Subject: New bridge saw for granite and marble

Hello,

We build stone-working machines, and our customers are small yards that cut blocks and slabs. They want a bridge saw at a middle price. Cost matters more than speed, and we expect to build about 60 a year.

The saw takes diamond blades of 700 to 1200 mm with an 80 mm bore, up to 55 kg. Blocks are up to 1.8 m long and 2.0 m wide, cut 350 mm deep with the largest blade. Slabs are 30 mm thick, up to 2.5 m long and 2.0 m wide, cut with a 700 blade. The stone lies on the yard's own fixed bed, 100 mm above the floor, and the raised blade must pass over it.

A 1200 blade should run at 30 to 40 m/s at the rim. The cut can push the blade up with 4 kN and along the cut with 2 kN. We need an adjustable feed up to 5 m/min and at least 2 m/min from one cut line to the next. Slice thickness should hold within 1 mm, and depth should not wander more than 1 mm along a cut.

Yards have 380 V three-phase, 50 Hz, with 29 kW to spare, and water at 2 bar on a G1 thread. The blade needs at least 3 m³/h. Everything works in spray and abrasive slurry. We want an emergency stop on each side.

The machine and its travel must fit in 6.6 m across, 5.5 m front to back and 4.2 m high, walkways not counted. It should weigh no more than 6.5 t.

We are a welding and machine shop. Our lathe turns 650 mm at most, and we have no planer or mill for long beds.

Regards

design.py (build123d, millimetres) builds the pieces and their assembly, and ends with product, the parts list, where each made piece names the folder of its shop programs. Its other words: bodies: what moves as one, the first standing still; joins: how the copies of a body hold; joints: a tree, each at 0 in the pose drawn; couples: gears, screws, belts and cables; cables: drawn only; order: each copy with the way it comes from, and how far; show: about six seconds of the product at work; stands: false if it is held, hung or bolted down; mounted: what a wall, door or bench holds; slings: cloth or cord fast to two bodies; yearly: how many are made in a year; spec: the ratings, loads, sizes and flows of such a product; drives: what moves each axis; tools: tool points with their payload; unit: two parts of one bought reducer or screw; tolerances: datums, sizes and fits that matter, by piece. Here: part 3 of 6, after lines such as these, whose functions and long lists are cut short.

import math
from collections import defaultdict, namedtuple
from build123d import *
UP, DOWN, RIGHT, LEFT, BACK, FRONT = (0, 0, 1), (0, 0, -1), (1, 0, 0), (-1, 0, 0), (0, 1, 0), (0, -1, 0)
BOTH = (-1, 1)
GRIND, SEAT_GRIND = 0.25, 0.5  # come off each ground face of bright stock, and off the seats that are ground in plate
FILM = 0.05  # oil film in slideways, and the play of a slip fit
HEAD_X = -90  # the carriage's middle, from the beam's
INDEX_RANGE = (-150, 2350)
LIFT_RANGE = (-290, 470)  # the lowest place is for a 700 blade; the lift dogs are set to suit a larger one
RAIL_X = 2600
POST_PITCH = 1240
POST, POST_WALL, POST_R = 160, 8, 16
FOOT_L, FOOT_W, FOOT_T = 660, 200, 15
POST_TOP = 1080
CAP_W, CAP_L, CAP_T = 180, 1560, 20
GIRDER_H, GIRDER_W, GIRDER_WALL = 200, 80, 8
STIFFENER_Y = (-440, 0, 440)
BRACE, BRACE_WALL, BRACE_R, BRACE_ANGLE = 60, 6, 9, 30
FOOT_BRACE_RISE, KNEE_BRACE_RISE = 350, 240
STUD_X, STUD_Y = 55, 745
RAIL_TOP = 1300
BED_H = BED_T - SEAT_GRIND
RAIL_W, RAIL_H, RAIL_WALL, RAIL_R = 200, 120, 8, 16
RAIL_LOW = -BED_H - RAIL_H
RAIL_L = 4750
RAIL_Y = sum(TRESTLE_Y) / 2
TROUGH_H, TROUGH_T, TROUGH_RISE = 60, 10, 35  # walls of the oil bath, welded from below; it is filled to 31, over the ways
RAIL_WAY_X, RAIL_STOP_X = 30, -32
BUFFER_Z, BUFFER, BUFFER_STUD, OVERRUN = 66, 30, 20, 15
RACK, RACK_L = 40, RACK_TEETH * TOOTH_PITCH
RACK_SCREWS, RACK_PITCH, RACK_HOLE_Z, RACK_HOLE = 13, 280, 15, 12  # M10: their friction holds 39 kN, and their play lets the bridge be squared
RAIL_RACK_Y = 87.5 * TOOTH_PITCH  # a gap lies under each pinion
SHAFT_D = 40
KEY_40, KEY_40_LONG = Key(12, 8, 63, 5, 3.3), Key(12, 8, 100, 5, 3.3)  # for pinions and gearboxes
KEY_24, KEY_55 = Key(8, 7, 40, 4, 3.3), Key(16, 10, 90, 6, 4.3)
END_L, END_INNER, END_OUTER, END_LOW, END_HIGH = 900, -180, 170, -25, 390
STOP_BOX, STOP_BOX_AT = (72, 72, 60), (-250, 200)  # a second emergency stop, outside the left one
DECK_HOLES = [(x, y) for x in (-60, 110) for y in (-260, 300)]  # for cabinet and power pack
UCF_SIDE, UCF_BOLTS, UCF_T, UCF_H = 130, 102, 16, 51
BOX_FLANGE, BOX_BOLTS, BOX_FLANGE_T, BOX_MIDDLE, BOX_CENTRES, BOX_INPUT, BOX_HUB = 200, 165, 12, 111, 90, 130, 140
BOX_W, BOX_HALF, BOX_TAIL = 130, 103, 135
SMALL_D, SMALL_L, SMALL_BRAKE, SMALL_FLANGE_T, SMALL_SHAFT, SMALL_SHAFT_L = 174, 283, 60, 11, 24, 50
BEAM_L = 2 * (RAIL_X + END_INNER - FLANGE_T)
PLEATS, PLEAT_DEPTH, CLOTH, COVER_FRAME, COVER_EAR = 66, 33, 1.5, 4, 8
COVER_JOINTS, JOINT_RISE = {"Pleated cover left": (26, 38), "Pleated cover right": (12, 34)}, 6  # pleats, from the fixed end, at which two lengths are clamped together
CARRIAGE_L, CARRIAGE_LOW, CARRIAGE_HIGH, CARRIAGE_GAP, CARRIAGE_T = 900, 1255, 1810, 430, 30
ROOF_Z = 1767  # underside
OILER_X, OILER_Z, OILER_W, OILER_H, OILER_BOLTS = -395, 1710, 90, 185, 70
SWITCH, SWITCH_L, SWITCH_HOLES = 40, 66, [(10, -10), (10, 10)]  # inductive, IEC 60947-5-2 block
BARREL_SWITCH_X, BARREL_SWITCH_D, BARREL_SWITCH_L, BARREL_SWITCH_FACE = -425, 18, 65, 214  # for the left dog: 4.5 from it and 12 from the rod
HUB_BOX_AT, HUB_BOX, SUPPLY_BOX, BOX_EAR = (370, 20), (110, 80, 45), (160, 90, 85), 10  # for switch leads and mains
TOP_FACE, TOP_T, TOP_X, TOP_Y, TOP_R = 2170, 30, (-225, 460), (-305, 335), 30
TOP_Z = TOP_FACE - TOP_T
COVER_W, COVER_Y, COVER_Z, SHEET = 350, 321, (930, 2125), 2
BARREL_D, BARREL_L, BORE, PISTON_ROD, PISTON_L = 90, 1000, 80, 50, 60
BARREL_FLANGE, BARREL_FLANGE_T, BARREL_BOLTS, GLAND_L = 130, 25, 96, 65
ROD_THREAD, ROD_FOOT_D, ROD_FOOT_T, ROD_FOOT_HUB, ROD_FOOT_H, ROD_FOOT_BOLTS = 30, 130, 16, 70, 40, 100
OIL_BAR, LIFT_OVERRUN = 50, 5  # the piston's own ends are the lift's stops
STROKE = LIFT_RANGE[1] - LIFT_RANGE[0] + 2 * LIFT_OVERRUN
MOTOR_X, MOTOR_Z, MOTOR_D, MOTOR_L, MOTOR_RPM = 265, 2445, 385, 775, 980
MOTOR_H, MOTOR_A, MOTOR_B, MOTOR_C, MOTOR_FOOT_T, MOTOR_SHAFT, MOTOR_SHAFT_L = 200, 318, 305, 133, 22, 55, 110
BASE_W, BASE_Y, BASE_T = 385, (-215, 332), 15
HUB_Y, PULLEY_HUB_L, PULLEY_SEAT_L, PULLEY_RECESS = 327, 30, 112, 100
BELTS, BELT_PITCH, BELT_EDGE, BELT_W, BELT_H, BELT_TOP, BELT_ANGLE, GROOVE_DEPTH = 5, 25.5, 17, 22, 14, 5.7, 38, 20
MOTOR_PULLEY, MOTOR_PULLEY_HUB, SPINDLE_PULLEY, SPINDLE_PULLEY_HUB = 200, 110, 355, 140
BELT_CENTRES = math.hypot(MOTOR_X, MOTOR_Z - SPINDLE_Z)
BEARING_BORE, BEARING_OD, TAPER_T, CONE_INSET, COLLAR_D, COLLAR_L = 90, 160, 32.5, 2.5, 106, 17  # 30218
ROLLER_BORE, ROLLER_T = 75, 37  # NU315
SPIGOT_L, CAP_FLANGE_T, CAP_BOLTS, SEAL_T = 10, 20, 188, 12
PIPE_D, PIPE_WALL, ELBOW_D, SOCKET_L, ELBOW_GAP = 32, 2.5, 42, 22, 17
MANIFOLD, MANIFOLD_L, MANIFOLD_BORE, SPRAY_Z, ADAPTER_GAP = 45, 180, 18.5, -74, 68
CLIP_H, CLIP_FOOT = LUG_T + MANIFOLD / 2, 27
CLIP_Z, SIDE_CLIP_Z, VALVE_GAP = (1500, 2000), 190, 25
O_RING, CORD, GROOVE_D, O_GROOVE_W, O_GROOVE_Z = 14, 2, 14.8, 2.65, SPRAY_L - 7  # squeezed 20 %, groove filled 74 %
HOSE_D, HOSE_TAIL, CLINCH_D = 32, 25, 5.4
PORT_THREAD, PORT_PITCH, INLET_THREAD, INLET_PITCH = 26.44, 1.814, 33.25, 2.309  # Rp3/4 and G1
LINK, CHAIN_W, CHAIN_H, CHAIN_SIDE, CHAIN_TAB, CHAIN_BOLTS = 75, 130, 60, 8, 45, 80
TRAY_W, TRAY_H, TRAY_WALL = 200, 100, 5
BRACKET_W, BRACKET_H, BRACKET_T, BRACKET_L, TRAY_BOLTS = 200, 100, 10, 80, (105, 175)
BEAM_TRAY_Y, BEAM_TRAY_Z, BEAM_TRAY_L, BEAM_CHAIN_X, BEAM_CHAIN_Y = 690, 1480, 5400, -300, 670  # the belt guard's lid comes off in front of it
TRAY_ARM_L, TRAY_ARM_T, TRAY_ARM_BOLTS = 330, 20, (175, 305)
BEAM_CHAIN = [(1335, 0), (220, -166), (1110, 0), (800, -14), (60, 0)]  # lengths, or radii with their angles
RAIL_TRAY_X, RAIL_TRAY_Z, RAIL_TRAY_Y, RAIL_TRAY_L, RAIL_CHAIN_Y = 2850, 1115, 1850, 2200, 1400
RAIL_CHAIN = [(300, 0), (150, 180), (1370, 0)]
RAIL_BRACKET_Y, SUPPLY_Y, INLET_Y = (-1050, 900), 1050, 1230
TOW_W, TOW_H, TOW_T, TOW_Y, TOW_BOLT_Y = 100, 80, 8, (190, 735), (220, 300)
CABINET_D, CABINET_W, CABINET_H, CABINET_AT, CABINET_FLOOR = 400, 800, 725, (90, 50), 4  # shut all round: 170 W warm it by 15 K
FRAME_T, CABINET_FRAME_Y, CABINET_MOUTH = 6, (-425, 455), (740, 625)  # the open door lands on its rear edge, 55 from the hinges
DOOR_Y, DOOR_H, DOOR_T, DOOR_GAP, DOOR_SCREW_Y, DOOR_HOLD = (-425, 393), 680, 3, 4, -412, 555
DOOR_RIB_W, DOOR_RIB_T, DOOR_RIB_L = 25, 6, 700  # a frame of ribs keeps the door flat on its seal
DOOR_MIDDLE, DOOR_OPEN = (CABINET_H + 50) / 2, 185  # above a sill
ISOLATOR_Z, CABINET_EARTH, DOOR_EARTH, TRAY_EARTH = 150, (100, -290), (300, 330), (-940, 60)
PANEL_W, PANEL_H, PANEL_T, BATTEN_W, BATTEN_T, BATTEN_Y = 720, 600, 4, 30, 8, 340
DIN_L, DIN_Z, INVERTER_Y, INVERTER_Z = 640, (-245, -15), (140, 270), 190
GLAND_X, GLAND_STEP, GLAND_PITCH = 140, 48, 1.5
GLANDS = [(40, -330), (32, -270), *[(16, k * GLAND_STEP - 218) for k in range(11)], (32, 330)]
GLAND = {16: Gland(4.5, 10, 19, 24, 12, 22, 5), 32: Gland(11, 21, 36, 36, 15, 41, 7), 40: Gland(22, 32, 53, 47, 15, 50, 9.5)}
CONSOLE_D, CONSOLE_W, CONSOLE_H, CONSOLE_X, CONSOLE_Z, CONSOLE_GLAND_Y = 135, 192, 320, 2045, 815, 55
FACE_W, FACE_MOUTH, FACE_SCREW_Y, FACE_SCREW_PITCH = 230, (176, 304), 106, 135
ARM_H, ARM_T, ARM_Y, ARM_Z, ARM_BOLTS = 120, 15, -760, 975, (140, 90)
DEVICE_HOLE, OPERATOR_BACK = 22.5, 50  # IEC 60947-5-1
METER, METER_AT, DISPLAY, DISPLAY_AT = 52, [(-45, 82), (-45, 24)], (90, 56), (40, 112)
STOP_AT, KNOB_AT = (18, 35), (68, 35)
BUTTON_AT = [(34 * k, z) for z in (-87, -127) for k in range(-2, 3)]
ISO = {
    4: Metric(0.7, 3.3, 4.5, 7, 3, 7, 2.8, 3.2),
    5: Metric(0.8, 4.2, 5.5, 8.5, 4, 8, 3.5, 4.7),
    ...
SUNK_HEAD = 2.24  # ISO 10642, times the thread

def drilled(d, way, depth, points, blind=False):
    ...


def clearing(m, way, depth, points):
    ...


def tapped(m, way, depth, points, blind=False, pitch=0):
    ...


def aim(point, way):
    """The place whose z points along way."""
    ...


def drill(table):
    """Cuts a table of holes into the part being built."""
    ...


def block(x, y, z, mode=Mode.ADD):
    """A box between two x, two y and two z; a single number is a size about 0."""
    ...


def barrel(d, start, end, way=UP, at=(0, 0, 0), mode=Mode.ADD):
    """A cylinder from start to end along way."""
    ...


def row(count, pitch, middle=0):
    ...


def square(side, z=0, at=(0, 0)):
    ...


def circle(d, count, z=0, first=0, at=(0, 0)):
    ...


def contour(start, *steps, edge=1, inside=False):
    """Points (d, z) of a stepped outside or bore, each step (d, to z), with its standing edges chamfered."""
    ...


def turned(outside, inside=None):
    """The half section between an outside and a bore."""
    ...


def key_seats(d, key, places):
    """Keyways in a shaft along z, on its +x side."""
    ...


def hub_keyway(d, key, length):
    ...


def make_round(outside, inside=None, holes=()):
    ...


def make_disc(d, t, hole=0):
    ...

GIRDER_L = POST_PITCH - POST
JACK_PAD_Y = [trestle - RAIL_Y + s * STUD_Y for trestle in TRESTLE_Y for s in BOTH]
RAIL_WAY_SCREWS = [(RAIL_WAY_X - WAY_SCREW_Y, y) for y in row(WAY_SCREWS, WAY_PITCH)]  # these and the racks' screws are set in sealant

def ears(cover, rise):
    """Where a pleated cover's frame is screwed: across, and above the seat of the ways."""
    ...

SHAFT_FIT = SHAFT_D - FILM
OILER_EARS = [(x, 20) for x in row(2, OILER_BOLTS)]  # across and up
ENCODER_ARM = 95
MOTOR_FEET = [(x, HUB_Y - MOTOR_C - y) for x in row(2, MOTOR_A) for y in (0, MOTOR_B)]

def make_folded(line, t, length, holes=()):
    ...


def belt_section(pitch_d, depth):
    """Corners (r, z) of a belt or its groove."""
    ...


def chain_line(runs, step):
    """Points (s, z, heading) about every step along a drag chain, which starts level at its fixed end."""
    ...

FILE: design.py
# Each chain's own x runs from its fixed end toward its bend
BEAM_CHAIN_AT = Plane((BEAM_CHAIN_X, BEAM_CHAIN_Y, BEAM_TRAY_Z + TRAY_WALL + CHAIN_H / 2), LEFT, UP)
RAIL_CHAIN_AT = Plane((RAIL_TRAY_X, RAIL_CHAIN_Y, RAIL_TRAY_Z + TRAY_WALL + CHAIN_H / 2), BACK, UP)


def chain_screws(runs, at):
    """Screws of the fixed and of the moving end, at the underside of their tabs."""
    s, z, _ = chain_line(runs, LINK)[-1]
    return [[at.from_local_coords((x - CHAIN_TAB / 2, y, high - CHAIN_H / 2)) for y in row(2, CHAIN_BOLTS)] for x, high in ((0, 0), (s, z))]


BEAM_CHAIN_SCREWS, RAIL_CHAIN_SCREWS = chain_screws(BEAM_CHAIN, BEAM_CHAIN_AT), chain_screws(RAIL_CHAIN, RAIL_CHAIN_AT)
TOW_AT = Vector(HEAD_X + TOP_X[0], 0, BEAM_CHAIN_SCREWS[1][0].Z)
TOW_HOLES = [clearing(10, RIGHT, TOW_T, [(-TOW_T, y, TOP_Z + TOP_T / 2 - TOW_AT.Z) for y in TOW_BOLT_Y]),
             tapped(5, DOWN, TOW_T, [tuple(p - TOW_AT) for p in BEAM_CHAIN_SCREWS[1]])]
BRACKET_HOLES = [tapped(6, UP, BRACKET_T, [(x, 0, 0) for x in TRAY_BOLTS])]
CHAIN_ARM_AT = Vector(RAIL_X + END_OUTER, RAIL_CHAIN_SCREWS[1][0].Y, RAIL_CHAIN_SCREWS[1][0].Z - BRACKET_T)
CHAIN_ARM_HOLES = [tapped(5, DOWN, BRACKET_T, [tuple(p - CHAIN_ARM_AT) for p in RAIL_CHAIN_SCREWS[1]])]
SUPPLY_SCREWS = [(y, 25) for y in row(2, SUPPLY_BOX[0] + 2 * BOX_EAR, SUPPLY_Y - RAIL_TRAY_Y)]
BEAM_TRAY_SCREWS = [(s * RAIL_X, END_L / 2 + y - BEAM_TRAY_Y) for s in BOTH for y in TRAY_ARM_BOLTS]
TRAY_ARM_HOLES = [tapped(6, DOWN, TRAY_ARM_T, [(x, 0, 0) for x in TRAY_ARM_BOLTS])]
RAIL_TRAY_SCREWS = [(x, RAIL_TRAY_X - RAIL_X - RAIL_W / 2 - y) for x in RAIL_BRACKET_Y for y in TRAY_BOLTS]
INLET_AT = (INLET_Y - RAIL_TRAY_Y, -40)
BEAM_TRAY_HOLES = [clearing(6, UP, TRAY_WALL, [(x, y, 0) for x, y in BEAM_TRAY_SCREWS]),
                   tapped(5, UP, TRAY_WALL, [(p.X, p.Y - BEAM_TRAY_Y, 0) for p in BEAM_CHAIN_SCREWS[0]])]
RAIL_TRAY_HOLES = [clearing(6, UP, TRAY_WALL, [(x, y, 0) for x, y in RAIL_TRAY_SCREWS]),
                   tapped(5, UP, TRAY_WALL, [(p.Y - RAIL_TRAY_Y, RAIL_TRAY_X - p.X, 0) for p in RAIL_CHAIN_SCREWS[0]] + [(x, y, 0) for x, y in SUPPLY_SCREWS]),
                   clearing(8, UP, TRAY_WALL, [(*TRAY_EARTH, 0)]),
                   drilled(INLET_THREAD + 0.75, UP, TRAY_WALL, [(*INLET_AT, 0)])]


def make_tray(length, holes):
    with BuildPart() as tray:
        block(length, TRAY_W, (0, TRAY_H))
        block(length, TRAY_W - 2 * TRAY_WALL, (TRAY_WALL, TRAY_H), Mode.SUBTRACT)
        drill(holes)
    return tray.part


def make_beam_tray():
    return make_tray(BEAM_TRAY_L, BEAM_TRAY_HOLES)


def make_rail_tray():
    return make_tray(RAIL_TRAY_L, RAIL_TRAY_HOLES)


def make_tray_bracket(holes=BRACKET_HOLES):
    with BuildPart() as bracket:
        block((0, BRACKET_W), BRACKET_L, (0, BRACKET_T))
        block((0, BRACKET_T), BRACKET_L, (0, BRACKET_H))
        drill(holes)
    return bracket.part


def make_tray_arm():
    with BuildPart() as arm:
        block((0, TRAY_ARM_L), BRACKET_L, (-TRAY_ARM_T, 0))
        drill(TRAY_ARM_HOLES)
    return arm.part


def make_chain_arm():
    return make_tray_bracket(CHAIN_ARM_HOLES)


def make_tow_bracket():
    with BuildPart() as bracket:
        block((-TOW_W, 0), TOW_Y, (-TOW_T, 0))
        block((-TOW_T, 0), TOW_Y, (-TOW_H, 0))
        drill(TOW_HOLES)
    return bracket.part


def case_line(depth, width):
    """A case's wall, seen from above: its back at -x, its open side at +x."""
    x, y = (depth - SHEET) / 2, (width - SHEET) / 2
    return [(depth / 2, y), (-x, y), (-x, -y), (depth / 2, -y)]


CABINET_LINE, CONSOLE_LINE = case_line(CABINET_D, CABINET_W), case_line(CONSOLE_D, CONSOLE_W)
CABINET_HOLES = [drilled(DEVICE_HOLE, BACK, SHEET, [(GLAND_X, -CABINET_W / 2, ISOLATOR_Z)])]
DOOR_HOLD_Z = row(2, DOOR_HOLD, DOOR_MIDDLE)
DOOR_SCREWS, FACE_SCREWS = [(DOOR_SCREW_Y, z) for z in DOOR_HOLD_Z], [(s * FACE_SCREW_Y, z) for s in BOTH for z in row(3, FACE_SCREW_PITCH, CONSOLE_H / 2)]
CABINET_FRAME_HOLES, CONSOLE_FRAME_HOLES = ([tapped(m, RIGHT, FRAME_T, [(0, y, z) for y, z in screws])] for m, screws in ((6, DOOR_SCREWS), (5, FACE_SCREWS)))
ARM_SCREWS = [(y, z) for y in row(2, ARM_BOLTS[0]) for z in row(2, ARM_BOLTS[1])]
CONSOLE_HOLES = [clearing(6, RIGHT, SHEET, [(-CONSOLE_D / 2, y, ARM_Z - CONSOLE_Z + z) for y, z in ARM_SCREWS])]
CABINET_SCREWS = [(x - CABINET_AT[0], y - CABINET_AT[1]) for x, y in DECK_HOLES]
PANEL_SCREWS = [(s * BATTEN_Y, z) for s in BOTH for z in row(2, PANEL_H - 40)]
BATTEN_HOLES = [tapped(6, RIGHT, BATTEN_T, [(0, 0, z) for z in row(2, PANEL_H - 40)])]
DIN_SCREWS = [(y, z) for z in DIN_Z for y in row(2, DIN_L - 20)]
INVERTER_SCREWS = [(y, z) for y in INVERTER_Y for z in row(2, 170, INVERTER_Z)]
PANEL_HOLES = [tapped(4, RIGHT, PANEL_T, [(0, y, z) for y, z in DIN_SCREWS + INVERTER_SCREWS])]
ARM_HOLES = [tapped(6, BACK, ARM_T, [(x, -ARM_T, z) for x, z in ARM_SCREWS])]
DOOR_HOLES = [clearing(m, RIGHT, DOOR_T, [(0, y, z) for y, z in points]) for m, points in ((6, DOOR_SCREWS), (8, [DOOR_EARTH]))]


def make_cabinet_wall():
    return make_folded(CABINET_LINE, SHEET, CABINET_H, CABINET_HOLES)


def make_console_wall():
    return make_folded(CONSOLE_LINE, SHEET, CONSOLE_H, CONSOLE_HOLES)


def make_case_end(depth, width, t, holes=()):
    with BuildPart() as plate:
        block(depth, width, (0, t))
        fillet(plate.edges().filter_by(Axis.Z).group_by(Axis.X)[0], 2 * SHEET)
        drill(holes)
    return plate.part


def gland_hole(m, x, y):
    return drilled(m + 0.5, UP, CABINET_FLOOR, [(x, y, 0)])


def make_cabinet_floor():
    screws = [clearing(m, UP, CABINET_FLOOR, [(x, y, 0) for x, y in points]) for m, points in ((10, CABINET_SCREWS), (8, [CABINET_EARTH]))]
    return make_case_end(CABINET_D, CABINET_W, CABINET_FLOOR, screws + [gland_hole(m, GLAND_X, y) for m, y in GLANDS])


def make_cabinet_roof():
    return make_case_end(CABINET_D, CABINET_W, SHEET)


def make_console_floor():
    return make_case_end(CONSOLE_D, CONSOLE_W, CABINET_FLOOR, [gland_hole(32, 0, CONSOLE_GLAND_Y)])


def make_console_roof():
    return make_case_end(CONSOLE_D, CONSOLE_W, SHEET)


def make_case_frame(across, height, mouth, middle, holes):
    """Welded on the open side. It stands out beyond the wall, so that its screws pass outside the seal and the case."""
    with BuildPart() as frame:
        block((0, FRAME_T), across, (-CABINET_FLOOR, height + CABINET_FLOOR))
        block((0, FRAME_T), mouth[0], tuple(row(2, mouth[1], middle)), Mode.SUBTRACT)
        fillet(frame.edges().filter_by(Axis.X), FRAME_T)
        drill(holes)
    return frame.part


def make_cabinet_frame():
    return make_case_frame(CABINET_FRAME_Y, CABINET_H, CABINET_MOUTH, DOOR_MIDDLE, CABINET_FRAME_HOLES)


def make_console_frame():
    return make_case_frame(FACE_W, CONSOLE_H, FACE_MOUTH, CONSOLE_H / 2, CONSOLE_FRAME_HOLES)


def make_cabinet_door():
    with BuildPart() as door:
        block((0, DOOR_T), DOOR_Y, tuple(row(2, DOOR_H, DOOR_MIDDLE)))
        fillet(door.edges().filter_by(Axis.X), FRAME_T)
        drill(DOOR_HOLES)
    return door.part


def make_door_rib(length):
    with BuildPart() as rib:
        block((-DOOR_RIB_W, 0), DOOR_RIB_T, length)
    return rib.part


def make_level_door_rib():
    return make_door_rib(DOOR_RIB_L)


def make_upright_door_rib():
    return make_door_rib(DOOR_HOLD - DOOR_RIB_T)


def make_console_face():
    with BuildPart() as face:
        with BuildSketch(Plane.YZ):
            with Locations((0, CONSOLE_H / 2)):
                RectangleRounded(FACE_W, CONSOLE_H + 2 * CABINET_FLOOR, FRAME_T)
                with Locations(STOP_AT, KNOB_AT, *BUTTON_AT):
                    Circle(DEVICE_HOLE / 2, mode=Mode.SUBTRACT)
                with Locations(*METER_AT):
                    Rectangle(METER - 6, METER - 6, mode=Mode.SUBTRACT)
                with Locations(DISPLAY_AT):
                    Rectangle(DISPLAY[0] - 6, DISPLAY[1] - 6, mode=Mode.SUBTRACT)
            with Locations(*FACE_SCREWS):
                Circle(ISO[5].clear / 2, mode=Mode.SUBTRACT)
        extrude(amount=SHEET)
    return face.part


def make_batten():
    with BuildPart() as batten:
        block((0, BATTEN_T), BATTEN_W, PANEL_H)
        drill(BATTEN_HOLES)
    return batten.part


def make_mounting_panel():
    with BuildPart() as panel:
        block((0, PANEL_T), PANEL_W, PANEL_H)
        drill(PANEL_HOLES + [clearing(6, RIGHT, PANEL_T, [(0, y, z) for y, z in PANEL_SCREWS])])
    return panel.part


def make_console_arm():
    with BuildPart() as arm:
        block((-ARM_BOLTS[0] / 2 - 20, RAIL_X - POST / 2 - CONSOLE_X), (-ARM_T, 0), ARM_H)
        drill(ARM_HOLES)
    return arm.part


# ---------------------------------------------------------------- bought parts, modelled simply

def socket_head(m, top, depth):
    with BuildSketch(Plane.XY.offset(top - depth)) as socket:
        RegularPolygon(m / 2, 6, major_radius=False)
    return socket.sketch


def make_cap_screw(m, length):
    with BuildPart() as screw:
        barrel(m, -length, 0)
        barrel(ISO[m].head, 0, m)
        chamfer(screw.edges().group_by(Axis.Z)[-1], m / 12)
        extrude(socket_head(ISO[m].key, m, m / 2), m, mode=Mode.SUBTRACT)
    return screw.part


def make_button_screw(m, length):
    with BuildPart() as screw:
        revolve(turned([(m, -length), (m, 0), (1.75 * m, 0), (1.6 * m, 0.25 * m), (0.85 * m, 0.55 * m)]), Axis.Z)
        extrude(socket_head(0.6 * m, 0.55 * m, 0.35 * m), m, mode=Mode.SUBTRACT)
    return screw.part


def make_sunk_screw(m, length):
    with BuildPart() as screw:
        revolve(turned([(m, -length), (m, (1 - SUNK_HEAD) * m / 2), (SUNK_HEAD * m, 0)]), Axis.Z)
        extrude(socket_head(0.6 * m, 0, 0.4 * m), m, mode=Mode.SUBTRACT)
    return screw.part


def make_set_screw(m, length):
    with BuildPart() as screw:
        revolve(turned([(m - 1.2, -length), (m, 0.6 - length), (m, 0)]), Axis.Z)
        extrude(socket_head(m / 2, 0, length / 3), length, mode=Mode.SUBTRACT)
    return screw.part


def make_hex_bolt(m, length):
    with BuildPart() as bolt:
        extrude(socket_head(ISO[m].flats, 0, 0), ISO[m].hex_h)
        barrel(m, -length, 0)
    return bolt.part


def make_nut(m, flats=None, height=None):
    flats, height = flats or ISO[m].flats, height or ISO[m].nut_h
    with BuildPart() as nut:
        extrude(socket_head(flats, 0, 0), height)
        revolve(turned(contour(0, (1.2 * flats, height), edge=min(0.1 * flats, 0.4 * height))), Axis.Z, mode=Mode.INTERSECT)
        barrel(m, 0, height, mode=Mode.SUBTRACT)
    return nut.part


def make_stud(m, length):
    return make_round(contour(-length, (m, 0), edge=0.6))


def make_dowel(d, length):
    return make_round(contour(0, (d, length)))


def make_washer(bore, d, t):
    return make_disc(d, t, bore)


def make_screw_plug(m):
    return make_set_screw(m, 10)


def make_clinch_nut():
    return make_round([(CLINCH_D, -0.9), (CLINCH_D, 0), (7.9, 0), (7.9, 2)], [(4, -0.9), (4, 2)])


def make_o_ring():
    with BuildPart() as ring:
        Torus((O_RING + CORD) / 2, CORD / 2)
    return ring.part


def make_key(key):
    with BuildPart() as part:
        extrude(key_seats(2 * key.shaft, key, [0]), key.h)
    return part.part


def make_buffer():
    return make_round([(8, -BUFFER_STUD), (8, 0), *contour(0, (BUFFER, BUFFER), edge=2)])


def make_grease_nipple():
    return make_round([(10, -5.5), (10, 0), (12, 0), (12, 3), (6, 4), (4.5, 6), (6.5, 8), (4.5, 10.5)])


COVER_L_BY_NAME = {"Pleated cover left": BEAM_L / 2 + HEAD_X - CARRIAGE_L / 2, "Pleated cover right": BEAM_L / 2 - HEAD_X - CARRIAGE_L / 2,
                   "Pleated cover front": RAIL_L / 2 - RAIL_Y - END_L / 2, "Pleated cover rear": RAIL_L / 2 + RAIL_Y - END_L / 2}


def make_pleated_cover(cover, name):
    def arch(x, outer, inner):
        w, h, wi, hi = cover.w / 2 - outer, cover.h - outer, cover.w / 2 - inner, cover.h - inner
        return Wire.make_polygon([(x, y, z) for y, z in ((-w, 0), (-w, h), (w, h), (w, 0), (wi, 0), (wi, hi), (-wi, hi), (-wi, 0))])

    length = COVER_L_BY_NAME[name]
    step = (length - 2 * COVER_FRAME) / (2 * PLEATS)
    folds = [arch(COVER_FRAME + k * step, depth, depth + CLOTH) for k in range(2 * PLEATS + 1) for depth in [PLEAT_DEPTH * (1 - k % 2)]]
    inside = (cover.w - 2 * (PLEAT_DEPTH + CLOTH), 2 * (cover.h - PLEAT_DEPTH - CLOTH))
    with BuildPart() as bellows:
        with BuildSketch(*[Plane.YZ.offset(x) for x in (0, length - COVER_FRAME)]):
            Rectangle(max(cover.w, 2 * (cover.ear_y + COVER_EAR)), max(cover.h, cover.ear_z + COVER_EAR), align=(Align.CENTER, Align.MIN))
            Rectangle(*inside, mode=Mode.SUBTRACT)
            with Locations(*ears(cover, 0)):
                Circle(ISO[6].clear / 2, mode=Mode.SUBTRACT)
        extrude(amount=COVER_FRAME)
        add(Solid.make_loft(folds, ruled=True))
        for pleat in COVER_JOINTS.get(name, ()):
            with BuildSketch(Plane.YZ.offset(COVER_FRAME + 2 * pleat * step)):
                Rectangle(cover.w, cover.h + JOINT_RISE, align=(Align.CENTER, Align.MIN))
                Rectangle(*inside, mode=Mode.SUBTRACT)
            extrude(amount=COVER_FRAME / 2, both=True)
    return bellows.part

def make_drag_chain(runs):
    line = chain_line(runs, LINK)
    links = [(Pos((a[0] + b[0]) / 2, (a[1] + b[1]) / 2) * Rot(0, 0, math.degrees(math.atan2(b[1] - a[1], b[0] - a[0]))), math.dist(a[:2], b[:2])) for a, b in zip(line, line[1:])]
    high = CHAIN_H / 2

    def edge(side):
        """One edge of the side plates, notched between the links."""
        corners = [(place * Pos(x, side * y)).position for place, pitch in links for x, y in ((-pitch / 2, 14), (10 - pitch / 2, high), (pitch / 2 - 10, high))]
        return [(p.X, p.Y) for p in (*corners, (links[-1][0] * Pos(links[-1][1] / 2, side * 14)).position)]

    with BuildPart() as chain:
        with BuildSketch(*[Plane.XZ.offset(y) for y in (-CHAIN_W / 2, CHAIN_W / 2 - CHAIN_SIDE)]):
            Polygon(*edge(-1), *edge(1)[::-1], align=None)
            with Locations(*[p[:2] for p in line[1:-1]]):
                Circle(6, mode=Mode.SUBTRACT)
        extrude(amount=CHAIN_SIDE)
        with Locations(*[Rot(90, 0, 0) * place * Pos(0, s * (high - 4)) for place, _ in links for s in BOTH]):
            Box(24, 6, CHAIN_W - 2 * CHAIN_SIDE)
        ends = [(x - CHAIN_TAB, z - high) for x, z, _ in (line[0], line[-1])]
        with Locations(*[(x, 0, z) for x, z in ends]):
            Box(CHAIN_TAB + 20, CHAIN_W, 5, align=(Align.MIN, Align.CENTER, Align.MIN))
        drill([clearing(5, UP, 5, [(x + CHAIN_TAB / 2, y, z) for x, z in ends for y in row(2, CHAIN_BOLTS)])])
    return chain.part


def make_flange_bearing():
    with BuildPart() as housing:
        with BuildSketch():
            RectangleRounded(UCF_SIDE, UCF_SIDE, 14)
        extrude(amount=UCF_T)
        revolve(turned([(100, UCF_T), (92, 36)]), Axis.Z)
        barrel(52.1, 0, UCF_H, mode=Mode.SUBTRACT)
        drill([drilled(16, UP, UCF_T, square(UCF_BOLTS))])
    return housing.part


GRUB_Z = UCF_H - 8


def make_bearing_insert():
    return make_round(contour(2, (52, UCF_H), edge=0.6), [(SHAFT_D, 2), (SHAFT_D, UCF_H)], [tapped(8, LEFT, 7, [(26, 0, GRUB_Z)])])


def make_taper_cup():
    return make_round([(BEARING_OD - 4, 0), (BEARING_OD, 2), (BEARING_OD, 26)], [(135.1, 0), (150.1, 26)])


def make_taper_cone():
    return make_round([(112, CONE_INSET), (112, 4), (135 + 15 * 4 / 26, 4), (150, 26), (118, 29), (118, TAPER_T)], [(BEARING_BORE, CONE_INSET), (BEARING_BORE, TAPER_T - 2.5), (BEARING_BORE + 5, TAPER_T)])


def make_roller_outer_ring():
    return make_round(contour(0, (BEARING_OD, ROLLER_T), edge=2), contour(0, (136, 6), (95.1, ROLLER_T - 6), (136, ROLLER_T), edge=0.5, inside=True))


def make_roller_inner_ring():
    return make_round(contour(0, (95, ROLLER_T), edge=0.5), contour(0, (ROLLER_BORE, ROLLER_T), edge=1.5, inside=True))


def make_shaft_seal(d):
    return make_round([(d + 20, 0), (d + 20, SEAL_T)], [(d + 16, 0), (d + 16, SEAL_T - 3), (d + 5, SEAL_T - 3), (d + 5, 2), (d, 2), (d, 4), (d + 2, SEAL_T)])


def make_v_belt():
    """Round each pulley it takes the angle of the grooves."""
    half_wrap = math.degrees(math.acos((SPINDLE_PULLEY - MOTOR_PULLEY) / 2 / BELT_CENTRES))
    pulleys = ((0, SPINDLE_PULLEY, half_wrap, 360 - 2 * half_wrap), (BELT_CENTRES, MOTOR_PULLEY, -half_wrap, 2 * half_wrap))
    with BuildPart() as belt:
        for x, pitch_d, start, wrap in pulleys:
            with BuildSketch(Plane(Pos(x, 0, 0) * Rot(0, 0, start) * Plane.XZ.location)):
                Polygon(*belt_section(pitch_d, BELT_H), align=None)
            revolve(axis=Axis((x, 0, 0), UP), revolution_arc=wrap)
        for s in BOTH:
            for x, pitch_d, _, _ in pulleys:
                with BuildSketch(Plane(Pos(x, 0, 0) * Rot(0, 0, s * half_wrap) * Plane.XZ.location)):
                    Polygon(*belt_section(pitch_d, BELT_H), align=None)
            loft(ruled=True)
    return belt.part


MOTOR_SEAT = Plane((-BOX_CENTRES, BOX_INPUT, BOX_MIDDLE), RIGHT, FRONT)
MOTOR_BOLT_AT = circle(BOX_BOLTS, 4, first=45)
WORM_D, WORM_L, WORM_JOURNAL, WHEEL_D, WHEEL_HUB = 42, 80, 35, 150, 60


def make_gearbox_case():
    low, high, worm = BOX_MIDDLE - BOX_W / 2, BOX_MIDDLE + BOX_W / 2, (-BOX_CENTRES, 0, BOX_MIDDLE)
    with BuildPart() as case:
        block((-BOX_TAIL, BOX_HALF), 2 * BOX_HALF, (low, high))
        fillet(case.edges().filter_by(Axis.Z), 12)
        for z in row(7, 14, BOX_MIDDLE):
            block((-BOX_TAIL, 12 - BOX_TAIL), 150, (z - 4, z + 4), Mode.SUBTRACT)
        for s in BOTH:
            block((-45, 12), (s * BOX_HALF, s * (BOX_HALF - 14)), (low + 22, high - 22), Mode.SUBTRACT)
            block((26, 85), (s * BOX_HALF, s * (BOX_HALF - 14)), (low + 22, high - 22), Mode.SUBTRACT)
        barrel(130, high, high + 3)
        barrel(120, BOX_FLANGE_T, low)
        barrel(BOX_FLANGE, 0, BOX_FLANGE_T)
        barrel(90, BOX_HALF, BOX_INPUT, BACK, worm)
        barrel(BOX_FLANGE, BOX_INPUT - 14, BOX_INPUT, BACK, worm)
        barrel(130.1, BOX_INPUT - 4, BOX_INPUT, BACK, worm, Mode.SUBTRACT)
        barrel(WORM_JOURNAL + 0.1, -BOX_HALF, BOX_INPUT, BACK, worm, Mode.SUBTRACT)
        barrel(WORM_D + 2, -WORM_L / 2 - 0.1, WORM_L / 2 + 0.1, BACK, worm, Mode.SUBTRACT)
        barrel(62, -BOX_HALF, 8 - BOX_HALF, BACK, worm, Mode.SUBTRACT)
        barrel(WHEEL_HUB + 0.1, 0, high + 3, mode=Mode.SUBTRACT)
        barrel(WHEEL_D + 4, BOX_MIDDLE - 15.1, BOX_MIDDLE + 15.1, mode=Mode.SUBTRACT)
        drill([clearing(10, UP, BOX_FLANGE_T, circle(BOX_BOLTS, 4)), tapped(10, FRONT, 14, [MOTOR_SEAT.from_local_coords(p) for p in MOTOR_BOLT_AT])])
    return case.part


def make_gearbox_cap():
    return make_disc(62, 7)


def make_worm_wheel():
    with BuildPart() as wheel:
        barrel(WHEEL_HUB, 0, BOX_HUB)
        barrel(WHEEL_D, BOX_HUB / 2 - 15, BOX_HUB / 2 + 15)
        with Locations((0, 0, BOX_HUB / 2)):
            Torus(BOX_CENTRES, WORM_D / 2 + 0.2, mode=Mode.SUBTRACT)
        barrel(SHAFT_D, 0, BOX_HUB, mode=Mode.SUBTRACT)
        hub_keyway(SHAFT_D, KEY_40, BOX_HUB)
    return wheel.part


def make_worm():
    with BuildPart() as worm:
        barrel(WORM_JOURNAL, 5, 215)
        barrel(WORM_D, *row(2, WORM_L, BOX_INPUT))
        barrel(SMALL_SHAFT, 0, SMALL_SHAFT_L + 2, mode=Mode.SUBTRACT)
        hub_keyway(SMALL_SHAFT, KEY_24, SMALL_SHAFT_L + 2)
    return worm.part


ROTOR_SHOULDER = 5  # more across than the shaft's end


def rotor_core(d, length):
    return 0.52 * d, 0.45 * d - length, -0.2 * d - 40


def motor_body(d, length, shaft, neck):
    """Finned frame and fan cowl of an IEC motor whose shaft's shoulder lies at z = 0."""
    core, start, end = rotor_core(d, length)
    cowl = 0.5 * d - length
    with BuildPart() as body:
        with BuildSketch(Plane.XY.offset(cowl)):
            Circle(0.43 * d)
            with PolarLocations(0.45 * d, 36):
                Rectangle(0.09 * d, 0.018 * d)
        extrude(amount=-cowl - 0.14 * d - neck)
        revolve(turned([(0.9 * d, -0.14 * d - neck), (0.9 * d, -0.04 * d - neck - 8), (0.45 * d, -neck), (0.4 * d, -5)]), Axis.Z)
        revolve(turned([(0.74 * d, -length), (0.92 * d, 0.04 * d - length), (d, 0.13 * d - length), (d, cowl)]), Axis.Z)
        barrel(0.8 * d, 0.04 * d - length, cowl - 0.15 * d, mode=Mode.SUBTRACT)
        with BuildSketch(Plane.XY.offset(-length)):
            Circle(0.31 * d)
            Circle(0.1 * d, mode=Mode.SUBTRACT)
            with PolarLocations(0.2 * d, 12):
                Rectangle(0.3 * d, 0.025 * d, mode=Mode.SUBTRACT)
        extrude(amount=0.05 * d, mode=Mode.SUBTRACT)
        barrel(0.12 * d, -length, 0.01 * d - length, mode=Mode.SUBTRACT)
        barrel(shaft + ROTOR_SHOULDER + 0.1, 0.05 * d - length, 0, mode=Mode.SUBTRACT)
        barrel(core + 1, start - 0.1, end + 0.1, mode=Mode.SUBTRACT)
    return body.part


def make_rotor(d, length, shaft, shaft_l, key, holes=()):
    with BuildPart() as rotor:
        revolve(turned(contour(0.08 * d - length, (shaft + ROTOR_SHOULDER, 0), (shaft, shaft_l), edge=0.5)), Axis.Z)
        barrel(*rotor_core(d, length))
        with Locations((0, 0, 0.2 * d - length)):
            with PolarLocations(0.18 * d, 7):
                Box(0.36 * d, 3, 0.2 * d)
        extrude(key_seats(shaft, key, [shaft_l / 2]), key.h)
        drill(holes)
    return rotor.part


def make_travel_motor(length):
    body = motor_body(SMALL_D, length, SMALL_SHAFT, 45)
    with BuildPart() as motor:
        add(body)
        revolve(turned([(120, -55), (120, -SMALL_FLANGE_T), (BOX_FLANGE, -SMALL_FLANGE_T), (BOX_FLANGE, 0), (130, 0), (130, 3.5)], [(SMALL_SHAFT + ROTOR_SHOULDER + 0.1, z) for z in (-55, 3.5)]), Axis.Z)
        drill([drilled(12, DOWN, SMALL_FLANGE_T, MOTOR_BOLT_AT)])
        block(90, (65, 118), (-160, -75))
        block(96, (118, 126), (-163, -72))
        barrel(22, -175, -160, at=(0, 102, 0))
    return motor.part


def make_travel_rotor(length):
    return make_rotor(SMALL_D, length, SMALL_SHAFT, SMALL_SHAFT_L, KEY_24)


def make_main_motor():
    body = motor_body(MOTOR_D, MOTOR_L, MOTOR_SHAFT, 30)
    feet = (35 - MOTOR_C, -MOTOR_C - MOTOR_B - 33)
    with BuildPart() as motor:
        add(body)
        for s in BOTH:
            block((s * 128, s * MOTOR_D), (-MOTOR_H, -105), (feet[0] + 20, feet[1]), Mode.SUBTRACT)
            block((s * 100, s * BASE_W / 2), (-MOTOR_H, MOTOR_FOOT_T - MOTOR_H), feet)
            block((s * 100, s * 125), (-MOTOR_H, -100), feet)
        drill([drilled(19, BACK, MOTOR_FOOT_T, [(x, -MOTOR_H, y - HUB_Y) for x, y in MOTOR_FEET])])
        block((150, 262), (-90, 50), (-250, -90))
        block((262, 275), (-95, 55), (-255, -85))
        barrel(40, -90, -68, at=(228, -20, 0))
    return motor.part


def make_main_rotor():
    return make_rotor(MOTOR_D, MOTOR_L, MOTOR_SHAFT, MOTOR_SHAFT_L, KEY_55, [tapped(20, DOWN, 42, [(0, 0, MOTOR_SHAFT_L)])])


BORE_END = GLAND_L + STROKE + PISTON_L
OIL_PORT_AT = [((1, 0, 0), BORE_END), ((0, 1, 0), GLAND_L)]
PISTON_ROD_Z = ROOF_Z + CARRIAGE_T + 2
PISTON_Z = TOP_Z + TOP_T + GLAND_L + LIFT_OVERRUN + LIFT_RANGE[1] - PISTON_ROD_Z


def make_cylinder_barrel():
    with BuildPart() as part:
        block(BARREL_FLANGE, BARREL_FLANGE, (0, BARREL_FLANGE_T))
        fillet(part.edges().filter_by(Axis.Z), 15)
        revolve(turned(contour(0, (BARREL_D, BARREL_L), edge=3)), Axis.Z)
        for way, z in OIL_PORT_AT:
            barrel(24, 0, BARREL_D / 2 + 6, way, (0, 0, z))
            barrel(8, 0, BARREL_D, way, (0, 0, z), Mode.SUBTRACT)
        barrel(BORE + 0.1, GLAND_L, BORE_END, mode=Mode.SUBTRACT)
        barrel(PISTON_ROD + 0.1, 0, GLAND_L, mode=Mode.SUBTRACT)
        drill([clearing(12, UP, BARREL_FLANGE_T, square(BARREL_BOLTS))])
    return part.part


def make_piston_rod():
    return make_round(contour(0, (ROD_THREAD, ROD_FOOT_H - 2), (PISTON_ROD, PISTON_Z), (BORE, PISTON_Z + PISTON_L)))


PACK_X, PACK_Z, PACK_BASE, PUMP_Y = 25, 98, 8, 40


def make_power_pack():
    with BuildPart() as pack:
        block((-80, 130), (-290, 330), (0, PACK_BASE))
        block((PACK_X - 70, PACK_X + 70), (-380, -50), (PACK_BASE, 178))  # tank
        fillet(pack.edges().filter_by(Axis.Y).group_by(Axis.Z)[-1], 20)
        barrel(40, 178, 190, at=(PACK_X, -300, 0))
        block((PACK_X - 62, PACK_X + 62), (-50, PUMP_Y), (PACK_BASE, 160))  # pump, relief valve, check valve and throttle
        with BuildSketch(Plane((PACK_X, PUMP_Y, PACK_Z), LEFT, BACK)):  # motor
            Circle(66)
            with PolarLocations(68, 24):
                Rectangle(12, 3)
        extrude(amount=210)
        barrel(148, 210, 290, BACK, (PACK_X, PUMP_Y, PACK_Z))
        block((PACK_X + 62, PACK_X + 108), (-45, 35), (90, 140))  # lowering valve
        drill([clearing(10, UP, PACK_BASE, [(x, y, 0) for x, y in DECK_HOLES])])
    return pack.part


def make_switch():
    with BuildPart() as switch:
        block((0, SWITCH_L), SWITCH, (0, SWITCH))
        chamfer(switch.edges().filter_by(Axis.X), 2)
        drill([clearing(5, UP, SWITCH, [(x, y, 0) for x, y in SWITCH_HOLES])])
    return switch.part


def make_barrel_switch():
    return make_round(contour(0, (BARREL_SWITCH_D, BARREL_SWITCH_L - 15), (12, BARREL_SWITCH_L), edge=0.5))


ENCODER_Z = UCF_H + 8


def make_encoder():
    with BuildPart() as encoder:
        barrel(90, ENCODER_Z, ENCODER_Z + 42)
        block((-83, -40), 24, (ENCODER_Z, ENCODER_Z + 2))  # spring tether
        block((-83, -81), 24, (0, ENCODER_Z))
        block((-ENCODER_ARM - 10, -81), 24, (0, 2))
        barrel(52.1, ENCODER_Z, ENCODER_Z + 42, mode=Mode.SUBTRACT)
        drill([clearing(6, UP, 2, [(-ENCODER_ARM, 0, 0)])])
    return encoder.part


ENCODER_GRUB_Z = ENCODER_Z + 50


def make_encoder_hub():
    return make_round(contour(ENCODER_Z, (52, ENCODER_Z + 58)), [(SHAFT_D, ENCODER_Z), (SHAFT_D, ENCODER_Z + 58)], [tapped(8, LEFT, 7, [(26, 0, ENCODER_GRUB_Z)])])


def make_oiler():
    with BuildPart() as oiler:
        block(OILER_W, (-OILER_H / 2 + 20, OILER_H / 2), (0, 4))
        block(54, (-OILER_H / 2, OILER_H / 2 - 5), (0, 62))
        fillet(oiler.edges().filter_by(Axis.Y).group_by(Axis.Z)[-1], 18)
        drill([clearing(6, UP, 4, [(x, y, 0) for x, y in OILER_EARS])])
    return oiler.part


def make_oiler_lever():
    with BuildPart() as lever:
        with BuildSketch():
            SlotOverall(OILER_H - 40, 16, rotation=90)
        extrude(amount=12)
    return lever.part


def make_eared_box(size, m):
    pitch = size[0] + 2 * BOX_EAR
    with BuildPart() as box:
        block(size[0], size[1], (0, size[2]))
        fillet(box.edges().filter_by(Axis.Z), 5)
        block(pitch + 14, 20, (0, 4))
        drill([clearing(m, UP, 4, [(x, 0, 0) for x in row(2, pitch)])])
    return box.part


def make_stop_box():
    box = make_eared_box(STOP_BOX, 5)
    with BuildPart() as part:
        add(box)
        barrel(22, STOP_BOX[2] - OPERATOR_BACK - 2, STOP_BOX[2], mode=Mode.SUBTRACT)
    return part.part


def hose_tail(way, at):
    """A hose tail, drawn with the hose's end on it"""
    barrel(HOSE_TAIL, 0, 55, way, at)
    barrel(HOSE_D, 27, 55, way, at)


def make_hose_coupling():
    with BuildPart() as coupling:
        revolve(turned([(INLET_THREAD, -30), (INLET_THREAD, 0), (42, 0), (42, 46)]), Axis.Z)
        hose_tail(RIGHT, (0, 0, 30))
        barrel(22, -30, 40, mode=Mode.SUBTRACT)
        barrel(19, 0, 55, RIGHT, (0, 0, 30), Mode.SUBTRACT)
    return coupling.part


def make_hose_clip():
    with BuildPart() as clip:
        barrel(HOSE_D + 1.6, -4.5, 4.5)
        barrel(9, -10, 14, BACK, (HOSE_D / 2 + 4, 0, 0))
        barrel(HOSE_D, -4.5, 4.5, mode=Mode.SUBTRACT)
    return clip.part


def pipe_socket(way, gap=ELBOW_GAP):
    barrel(ELBOW_D, 0, gap + SOCKET_L, way)
    barrel(PIPE_D + 2 * FILM, gap, gap + SOCKET_L, way, mode=Mode.SUBTRACT)


def make_elbow(angle):
    ways = [Vector(RIGHT), Vector(LEFT).rotate(Axis.Z, -angle)]
    with BuildPart() as elbow:
        Sphere(ELBOW_D / 2 + 0.5)
        for way in ways:
            barrel(ELBOW_D, 0, ELBOW_GAP + SOCKET_L, way)
        Sphere(PIPE_D / 2 - 1, mode=Mode.SUBTRACT)
        for way in ways:
            barrel(PIPE_D - 2 * PIPE_WALL, 0, ELBOW_GAP, way, mode=Mode.SUBTRACT)
            barrel(PIPE_D + 2 * FILM, ELBOW_GAP, ELBOW_GAP + SOCKET_L, way, mode=Mode.SUBTRACT)
    return elbow.part


def make_pipe_adapter():
    with BuildPart() as adapter:
        pipe_socket(UP, ADAPTER_GAP)
        barrel(PORT_THREAD, -12, 0)
        barrel(52, 4, ELBOW_GAP)  # the union nut
        barrel(19, -12, ADAPTER_GAP, mode=Mode.SUBTRACT)
    return adapter.part


VALVE_NECK, VALVE_STEM = 36, 10


def make_ball_valve():
    with BuildPart() as valve:
        for way in (UP, DOWN):
            pipe_socket(way, VALVE_GAP)
        barrel(52, -VALVE_GAP + 2, VALVE_GAP - 2)
        barrel(20, 0, VALVE_NECK, RIGHT)
        barrel(VALVE_STEM, 0, VALVE_NECK + 9, RIGHT)
        barrel(VALVE_STEM + 4, VALVE_NECK + 6.2, VALVE_NECK + 9, RIGHT)
        barrel(25, -VALVE_GAP, VALVE_GAP, mode=Mode.SUBTRACT)
    return valve.part


def make_valve_handle():
    with BuildPart() as handle:
        with BuildSketch(Plane.YZ):
            SlotOverall(76, 18, rotation=90)
        extrude(amount=14)
        barrel(VALVE_STEM + 2 * FILM, 0, 6, RIGHT, mode=Mode.SUBTRACT)
        barrel(VALVE_STEM + 4 + 2 * FILM, 6, 14, RIGHT, mode=Mode.SUBTRACT)
    return handle.part


def make_flow_switch():
    with BuildPart() as switch:
        pipe_socket(RIGHT)
        block((-22, 5), 44, (-22, 34))
        hose_tail(BACK, (-6, 0, 0))
        barrel(19, -16, ELBOW_GAP, RIGHT, mode=Mode.SUBTRACT)
        barrel(18, 0, 55, BACK, (-6, 0, 0), Mode.SUBTRACT)
    return switch.part


def make_pipe_clip():
    with BuildPart() as clip:
        barrel(PIPE_D + 6, -8, 8)
        block((-8, 8), (0, CLIP_H), 16)
        block((-CLIP_FOOT - 7, 0), (CLIP_H - 3, CLIP_H), 16)
        barrel(PIPE_D, -8, 8, mode=Mode.SUBTRACT)
        drill([clearing(4, FRONT, 3, [(-CLIP_FOOT, CLIP_H, 0)])])
    return clip.part


def make_gland(m):
    _, bore, flats, h, length, _, _ = GLAND[m]
    return make_round([(m, -length), (m, 0), (flats + 1, 0), (flats + 1, 0.7 * h), (m, h)], [(bore + 0.2, -length), (bore + 0.2, h)])


def make_gland_nut(m):
    return make_nut(m, GLAND[m].nut_flats, GLAND[m].nut_h)


RING_TERMINAL_BARE_HOLE = 8.4  # hole in the palm
RING_TERMINAL_BARE_B = 13  # palm width
RING_TERMINAL_BARE_T = 2.0  # palm thickness
RING_TERMINAL_BARE_L = 30  # length overall
RING_TERMINAL_BARE_TUBE = 7.5  # tube diameter
RING_TERMINAL_BARE_INNER = 5.5  # tube bore
RING_TERMINAL_BARE_BARREL = 11  # tube length for the crimp


def make_ring_terminal_bare_lug():
    end = RING_TERMINAL_BARE_L - RING_TERMINAL_BARE_B / 2
    with BuildPart() as lug:
        with BuildSketch():
            Circle(RING_TERMINAL_BARE_B / 2)
            with Locations((RING_TERMINAL_BARE_B / 4, 0)):
                Rectangle(RING_TERMINAL_BARE_B / 2 + 0.2, RING_TERMINAL_BARE_B)
            Circle(RING_TERMINAL_BARE_HOLE / 2, mode=Mode.SUBTRACT)
        extrude(amount=RING_TERMINAL_BARE_T)
        with BuildSketch(Plane.YZ.offset(RING_TERMINAL_BARE_B / 2)):  # the flat palm opens into the tube
            with Locations((0, RING_TERMINAL_BARE_T / 2)):
                RectangleRounded(RING_TERMINAL_BARE_B, RING_TERMINAL_BARE_T, 0.2 * RING_TERMINAL_BARE_T)
        with BuildSketch(Plane.YZ.offset(end - RING_TERMINAL_BARE_BARREL)):
            with Locations((0, RING_TERMINAL_BARE_TUBE / 2)):
                RectangleRounded(RING_TERMINAL_BARE_TUBE, RING_TERMINAL_BARE_TUBE, RING_TERMINAL_BARE_TUBE / 2 - 0.02)  # as good as round
        loft()
        with BuildSketch(Plane.YZ.offset(end - RING_TERMINAL_BARE_BARREL)):
            with Locations((0, RING_TERMINAL_BARE_TUBE / 2)):
                Circle(RING_TERMINAL_BARE_TUBE / 2)
        extrude(amount=RING_TERMINAL_BARE_BARREL)
        with BuildSketch(Plane.YZ.offset(end)):
            with Locations((0, RING_TERMINAL_BARE_TUBE / 2)):
                Circle(RING_TERMINAL_BARE_INNER / 2)
        extrude(amount=-RING_TERMINAL_BARE_BARREL, mode=Mode.SUBTRACT)
        with Locations((end - RING_TERMINAL_BARE_BARREL + 1.3, 0, RING_TERMINAL_BARE_TUBE)):
            Cylinder(0.8, RING_TERMINAL_BARE_TUBE, mode=Mode.SUBTRACT)  # to see that the wire is home
    return lug.part


def make_foam_seal(mouth, strip):
    with BuildPart() as seal:
        with BuildSketch(Plane.YZ):
            Rectangle(*(side + 2 * strip[0] for side in mouth))
            Rectangle(*mouth, mode=Mode.SUBTRACT)
        extrude(amount=strip[1])
    return seal.part


WELD_ON_HINGE_L = 60  # length
WELD_ON_HINGE_D = 12  # barrel diameter
WELD_ON_HINGE_PIN = 7  # pin diameter
WELD_ON_HINGE_LIFT = 22  # height that the door lifts to come off
WELD_ON_HINGE_RING = 1  # thickness of the brass ring between the halves
WELD_ON_HINGE_LAND = 4  # width of the flat on which each half is welded
WELD_ON_HINGE_REACH = 7  # from the pin's axis to the upper half's flat


def weld_on_hinge_helper(side):
    """Half a barrel with its rounded end; side -1 is the lower half."""
    long = (WELD_ON_HINGE_L - WELD_ON_HINGE_RING) / 2
    with BuildPart() as half:
        with Locations(Location((0, side * (WELD_ON_HINGE_L - long) / 2, WELD_ON_HINGE_D / 2), (90, 0, 0))):
            Cylinder(WELD_ON_HINGE_D / 2, long)
        fillet(half.edges().filter_by(GeomType.CIRCLE).sort_by(lambda e: side * e.center().Y)[-1], WELD_ON_HINGE_D * 0.36)
    return half.part


def make_weld_on_hinge_lower_half():
    with BuildPart() as half:
        add(weld_on_hinge_helper(-1))
        block(WELD_ON_HINGE_LAND, (-WELD_ON_HINGE_L / 2 + 5, -1), (0, 2))
        with Locations(Location((0, (WELD_ON_HINGE_LIFT - WELD_ON_HINGE_RING) / 2, WELD_ON_HINGE_D / 2), (90, 0, 0))):
            Cylinder(WELD_ON_HINGE_PIN / 2, WELD_ON_HINGE_LIFT + WELD_ON_HINGE_RING)
        chamfer(half.edges().filter_by(GeomType.CIRCLE).sort_by(Axis.Y)[-1], WELD_ON_HINGE_PIN * 0.15)
    return half.part


def make_weld_on_hinge_upper_half():
    with BuildPart() as half:
        add(weld_on_hinge_helper(1))
        block((-WELD_ON_HINGE_REACH, 2 - WELD_ON_HINGE_D / 2), (1, WELD_ON_HINGE_L / 2 - 5), tuple(row(2, WELD_ON_HINGE_LAND, WELD_ON_HINGE_D / 2)))
        with Locations(Location((0, WELD_ON_HINGE_LIFT / 2, WELD_ON_HINGE_D / 2), (90, 0, 0))):
            Cylinder(WELD_ON_HINGE_PIN / 2 + 0.1, WELD_ON_HINGE_LIFT + 2, mode=Mode.SUBTRACT)
    return half.part


def make_weld_on_hinge_ring():
    with BuildPart() as ring:
        with Locations(Location((0, 0, WELD_ON_HINGE_D / 2), (90, 0, 0))):
            Cylinder(WELD_ON_HINGE_D / 2, WELD_ON_HINGE_RING - 0.04)
            Cylinder(WELD_ON_HINGE_PIN / 2 + 0.1, WELD_ON_HINGE_RING, mode=Mode.SUBTRACT)
    return ring.part


def make_din_rail():
    with BuildPart() as rail:
        block((0, 7.5), DIN_L, 27)
        block((6.5, 7.5), DIN_L, 35)
        block((1, 7.5), DIN_L, 25, Mode.SUBTRACT)
        drill([clearing(4, RIGHT, 1, [(0, y, 0) for y in row(2, DIN_L - 20)])])
    return rail.part


# Devices on the two DIN rails: width, height, depth
DEVICES = {"Main breaker": (54, 90, 78), "Main contactor": (55, 110, 115), "Overload relay": (55, 90, 100), "Small contactor": (45, 80, 90), "Safety relay": (23, 100, 115),
           "Power supply": (40, 125, 115), "PLC": (150, 90, 75), "Pump breaker": (45, 90, 78), "Motor breaker": (45, 90, 78), "Terminal strip": (260, 50, 45), "Transducer": (36, 80, 90)}
DIN_ROWS = [["Terminal strip", "PLC", "Pump breaker", *["Motor breaker"] * 2],
            ["Main breaker", *["Main contactor"] * 3, "Overload relay", *["Small contactor"] * 2, "Safety relay", "Power supply", "Transducer"]]


def make_din_device(name):
    w, h, depth = DEVICES[name]
    with BuildPart() as device:
        block((4, 0.7 * depth), w, h)
        block((4, depth), w, h / 2)
        block((4, 7.5), w, 34, Mode.SUBTRACT)
        block((6.5, 7.5), w, 35, Mode.SUBTRACT)
        block((4, 24), w, (-17.5, -15.5), Mode.SUBTRACT)  # the spring catch
        block((4, 24), w, (-21.5, -19.5), Mode.SUBTRACT)
    return device.part


def make_inverter():
    with BuildPart() as inverter:
        block((0, 4), 108, 185)
        block((4, 145), 108, 150)
        for y in row(8, 12):
            block((10, 50), (y - 3, y + 3), 150, Mode.SUBTRACT)
        block((145, 150), 60, (0, 60))
        drill([clearing(4, RIGHT, 4, [(0, 0, z) for z in row(2, 170)])])
    return inverter.part


def make_operator(d, height, back=OPERATOR_BACK):
    """A 22 mm panel device, from the panel's face."""
    return make_round([(19, -back), (19, -14), (22, -14), (22, 0), (29, 0), (29, 8), (d - 1, 9), (d, height - 4), (d - 6, height)])


def make_isolator():
    with BuildPart() as part:
        block(55, 70, (0, 90))
        barrel(22, 0, 16, mode=Mode.SUBTRACT)
    return part.part


def make_instrument(w, h):
    with BuildPart() as part:
        block(w, h, (0, 6))
        block(w - 8, h - 8, (4, 6), Mode.SUBTRACT)
        block(w - 6, h - 6, (-45, 0))
        block(w - 5, 12, (-SHEET - 4, -SHEET))  # spring clips
        for s in BOTH:
            block((s * (w / 2 - 6), s * (w / 2 - 4.2)), h, (-30, -1), Mode.SUBTRACT)
    return part.part


# ---------------------------------------------------------------- where each copy goes, in the order of assembly

PLACES, BODIES, JOINS = defaultdict(list), defaultdict(list), []


class Bench:
    """Notes the copies of a sub-assembly, the body that each moves with, and the steps that fit them."""

    def __init__(self, body, frame=Location(), steps=None):
        self.body, self.frame, self.steps = body, frame, [] if steps is None else steps

    def at(self, place=Location(), body=None):
        return Bench(body or self.body, self.frame * place, self.steps)

    def aside(self):
        return Bench(self.body, self.frame)

    def way(self, way):
        return [round(v, 6) for v in (self.frame * Pos(way)).position - self.frame.position]

    def copy(self, piece, place=Location(), body=None):
        PLACES[piece].append(self.frame * place)
        BODIES[body or self.body].append(name := f"{piece}-{len(PLACES[piece])}")
        return name

    def put(self, names, way=UP, travel=300, then=None):
        move = {"path": [self.way(Vector(way) * travel), self.way(then)]} if then else {"from": self.way(way), "travel": travel}
        self.steps.append({"put": names, **move})

    def fit(self, piece, place=Location(), way=UP, travel=300, then=None, **joins):
        self.put([name := self.copy(piece, place)], way, travel, then)
        JOINS.extend([name, other, kind] for kind, others in joins.items() for other in others)
        return name

    def screw(self, piece, points, way, then=None, clear=2):
        travel = int(piece.rpartition("x")[2]) + clear if "x" in piece.split()[-1] else 90
        self.put(names := [self.copy(piece, aim(point, way)) for point in points], way, travel, then)
        return names

    def mount(self, name, group, way=UP, travel=600, then=None):
        self.steps.append({"group": name, "steps": group.steps})
        self.put(["@" + name], way, travel, then)


def on_plane(origin, x, z):
    return Plane(origin, x, z).location


def half_turn(side):
    """Pieces of the left side, and of the rear, are those of the right and the front turned round."""
    return Rot(0, 0, 90 - 90 * side)


def fit_trestle(bench, name):
    jig = bench.aside()
    posts = []
    for s in BOTH:
        leg = jig.aside().at(Pos(0, s * POST_PITCH / 2))
        foot = leg.fit("Foot plate")
        posts.append(leg.fit("Post", Pos(0, 0, FOOT_T), weld=[foot]))
        reach = POST / 2 + FOOT_BRACE_RISE * math.tan(math.radians(BRACE_ANGLE))
        for side in BOTH:
            leg.at(half_turn(side)).fit("Foot brace", Pos(reach, 0, FOOT_T) * Rot(0, -BRACE_ANGLE, 0), RIGHT, weld=[foot, posts[-1]])
        jig.mount(f"{name} leg {(s + 3) // 2}", leg, (0, s, 0))
        if s < 0:
            girders = [jig.at(half_turn(side)).fit("Girder", Pos(0, 0, POST_TOP - GIRDER_H / 2), RIGHT, weld=posts) for side in BOTH]
    JOINS.extend([girder, posts[1], "weld"] for girder in girders)
    for y in STIFFENER_Y:
        jig.at(half_turn(-1)).fit("Stiffener", Pos(0, y, POST_TOP - GIRDER_H / 2), RIGHT, weld=girders[:1])
    reach = GIRDER_L / 2 - KNEE_BRACE_RISE * math.tan(math.radians(BRACE_ANGLE))
    for s, post in zip(BOTH, posts):
        jig.fit("Knee brace", on_plane((0, s * reach, POST_TOP - GIRDER_H), (0, -s, 0), DOWN) * Rot(0, -BRACE_ANGLE, 0), RIGHT, weld=[post, girders[0]])
    jig.fit("Cap plate", Pos(0, 0, POST_TOP), weld=posts + girders)
    bench.mount(name, jig, UP, 1200)
    return posts


def fit_buffers(bench, stops):
    for stop in stops:
        bench.at(stop).screw("Buffer", [(0, 0, BUFFER_Z)], LEFT)


def fit_rail(bench, side, name):
    """bench stands on the middle of the rail's top; ahead turns the machine's y into the rail's."""
    jig, ahead = bench.aside(), side
    rail = jig.fit("Right rail" if side > 0 else "Left rail")
    bed = jig.fit("Rail bed", weld=[rail])
    for s, piece in ((-1, "Inner trough wall"), (1, "Outer trough wall")):
        jig.fit(piece, Pos(s * (RAIL_W + TROUGH_T) / 2, 0, 0) * half_turn(side), (s, 0, 0), weld=[bed])
    for s in BOTH:
        jig.at(half_turn(s)).fit("Rail end plate", Pos(0, RAIL_L / 2, 0), BACK, weld=[rail, bed])
    reach = END_L / 2 + OVERRUN + BUFFER
    stops = [Pos(RAIL_STOP_X, ahead * (end + s * reach - RAIL_Y), SEAT_GRIND) * Rot(0, 0, 90 * s * ahead) for s, end in zip(BOTH, INDEX_RANGE)]
    for stop in stops:
        jig.fit("End stop", stop, weld=[bed])
    if side > 0:
        for y in RAIL_BRACKET_Y:
            jig.fit("Tray bracket", Pos(RAIL_W / 2, RAIL_TRAY_Y + y - RAIL_Y, RAIL_TRAY_Z - BRACKET_T - RAIL_TOP), RIGHT, weld=[rail])
    for y in JACK_PAD_Y:
        jig.fit("Jack pad", Pos(0, y, RAIL_LOW), DOWN, weld=[rail])
    jig.fit("Flat way" if side > 0 else "Prism way", Pos(RAIL_WAY_X, 0, 0) * Rot(0, 0, 90))
    jig.screw("Cap screw M10x40", [(x, y, -BED_H - RAIL_WALL) for x, y in RAIL_WAY_SCREWS], DOWN, clear=RAIL_H)
    nut, studs = POST_TOP + CAP_T - RAIL_TOP, [(s * STUD_X, y) for y in JACK_PAD_Y for s in BOTH]
    jig.put([jig.copy("Stud M20x120", Pos(x, y, RAIL_LOW - 1)) for x, y in studs], DOWN, 60)
    jig.screw("Nut M20", [(x, y, nut + ISO[20].nut_h) for x, y in studs], DOWN)
    bench.mount(name, jig)
    bench.screw("Nut M20", [(x, y, nut - CAP_T) for x, y in studs], DOWN)

    rack_y = ahead * (RAIL_RACK_Y - RAIL_Y)
    bench.fit("Rack", Pos((RACK - RAIL_W) / 2, rack_y, 0) * Rot(0, 0, 90))
    bench.screw("Cap screw M10x50", [(RACK - RAIL_W / 2, y, RACK_HOLE_Z) for y in row(RACK_SCREWS, RACK_PITCH, rack_y)], RIGHT)
    fit_buffers(bench, stops)


def fit_flange_bearing(bench, turning):
    """bench stands on the wall, with z along the shaft and x toward its keys."""
    bench.put([bench.copy("Flange bearing"), bench.copy("Bearing insert", body=turning)], UP, 130)
    bench.screw("Hex bolt M14x35", square(UCF_BOLTS, UCF_T), UP)


def fit_grub(bench, z=GRUB_Z):
    bench.screw("Set screw M8x6", [(SHAFT_FIT / 2 + 6, 0, z)], RIGHT)
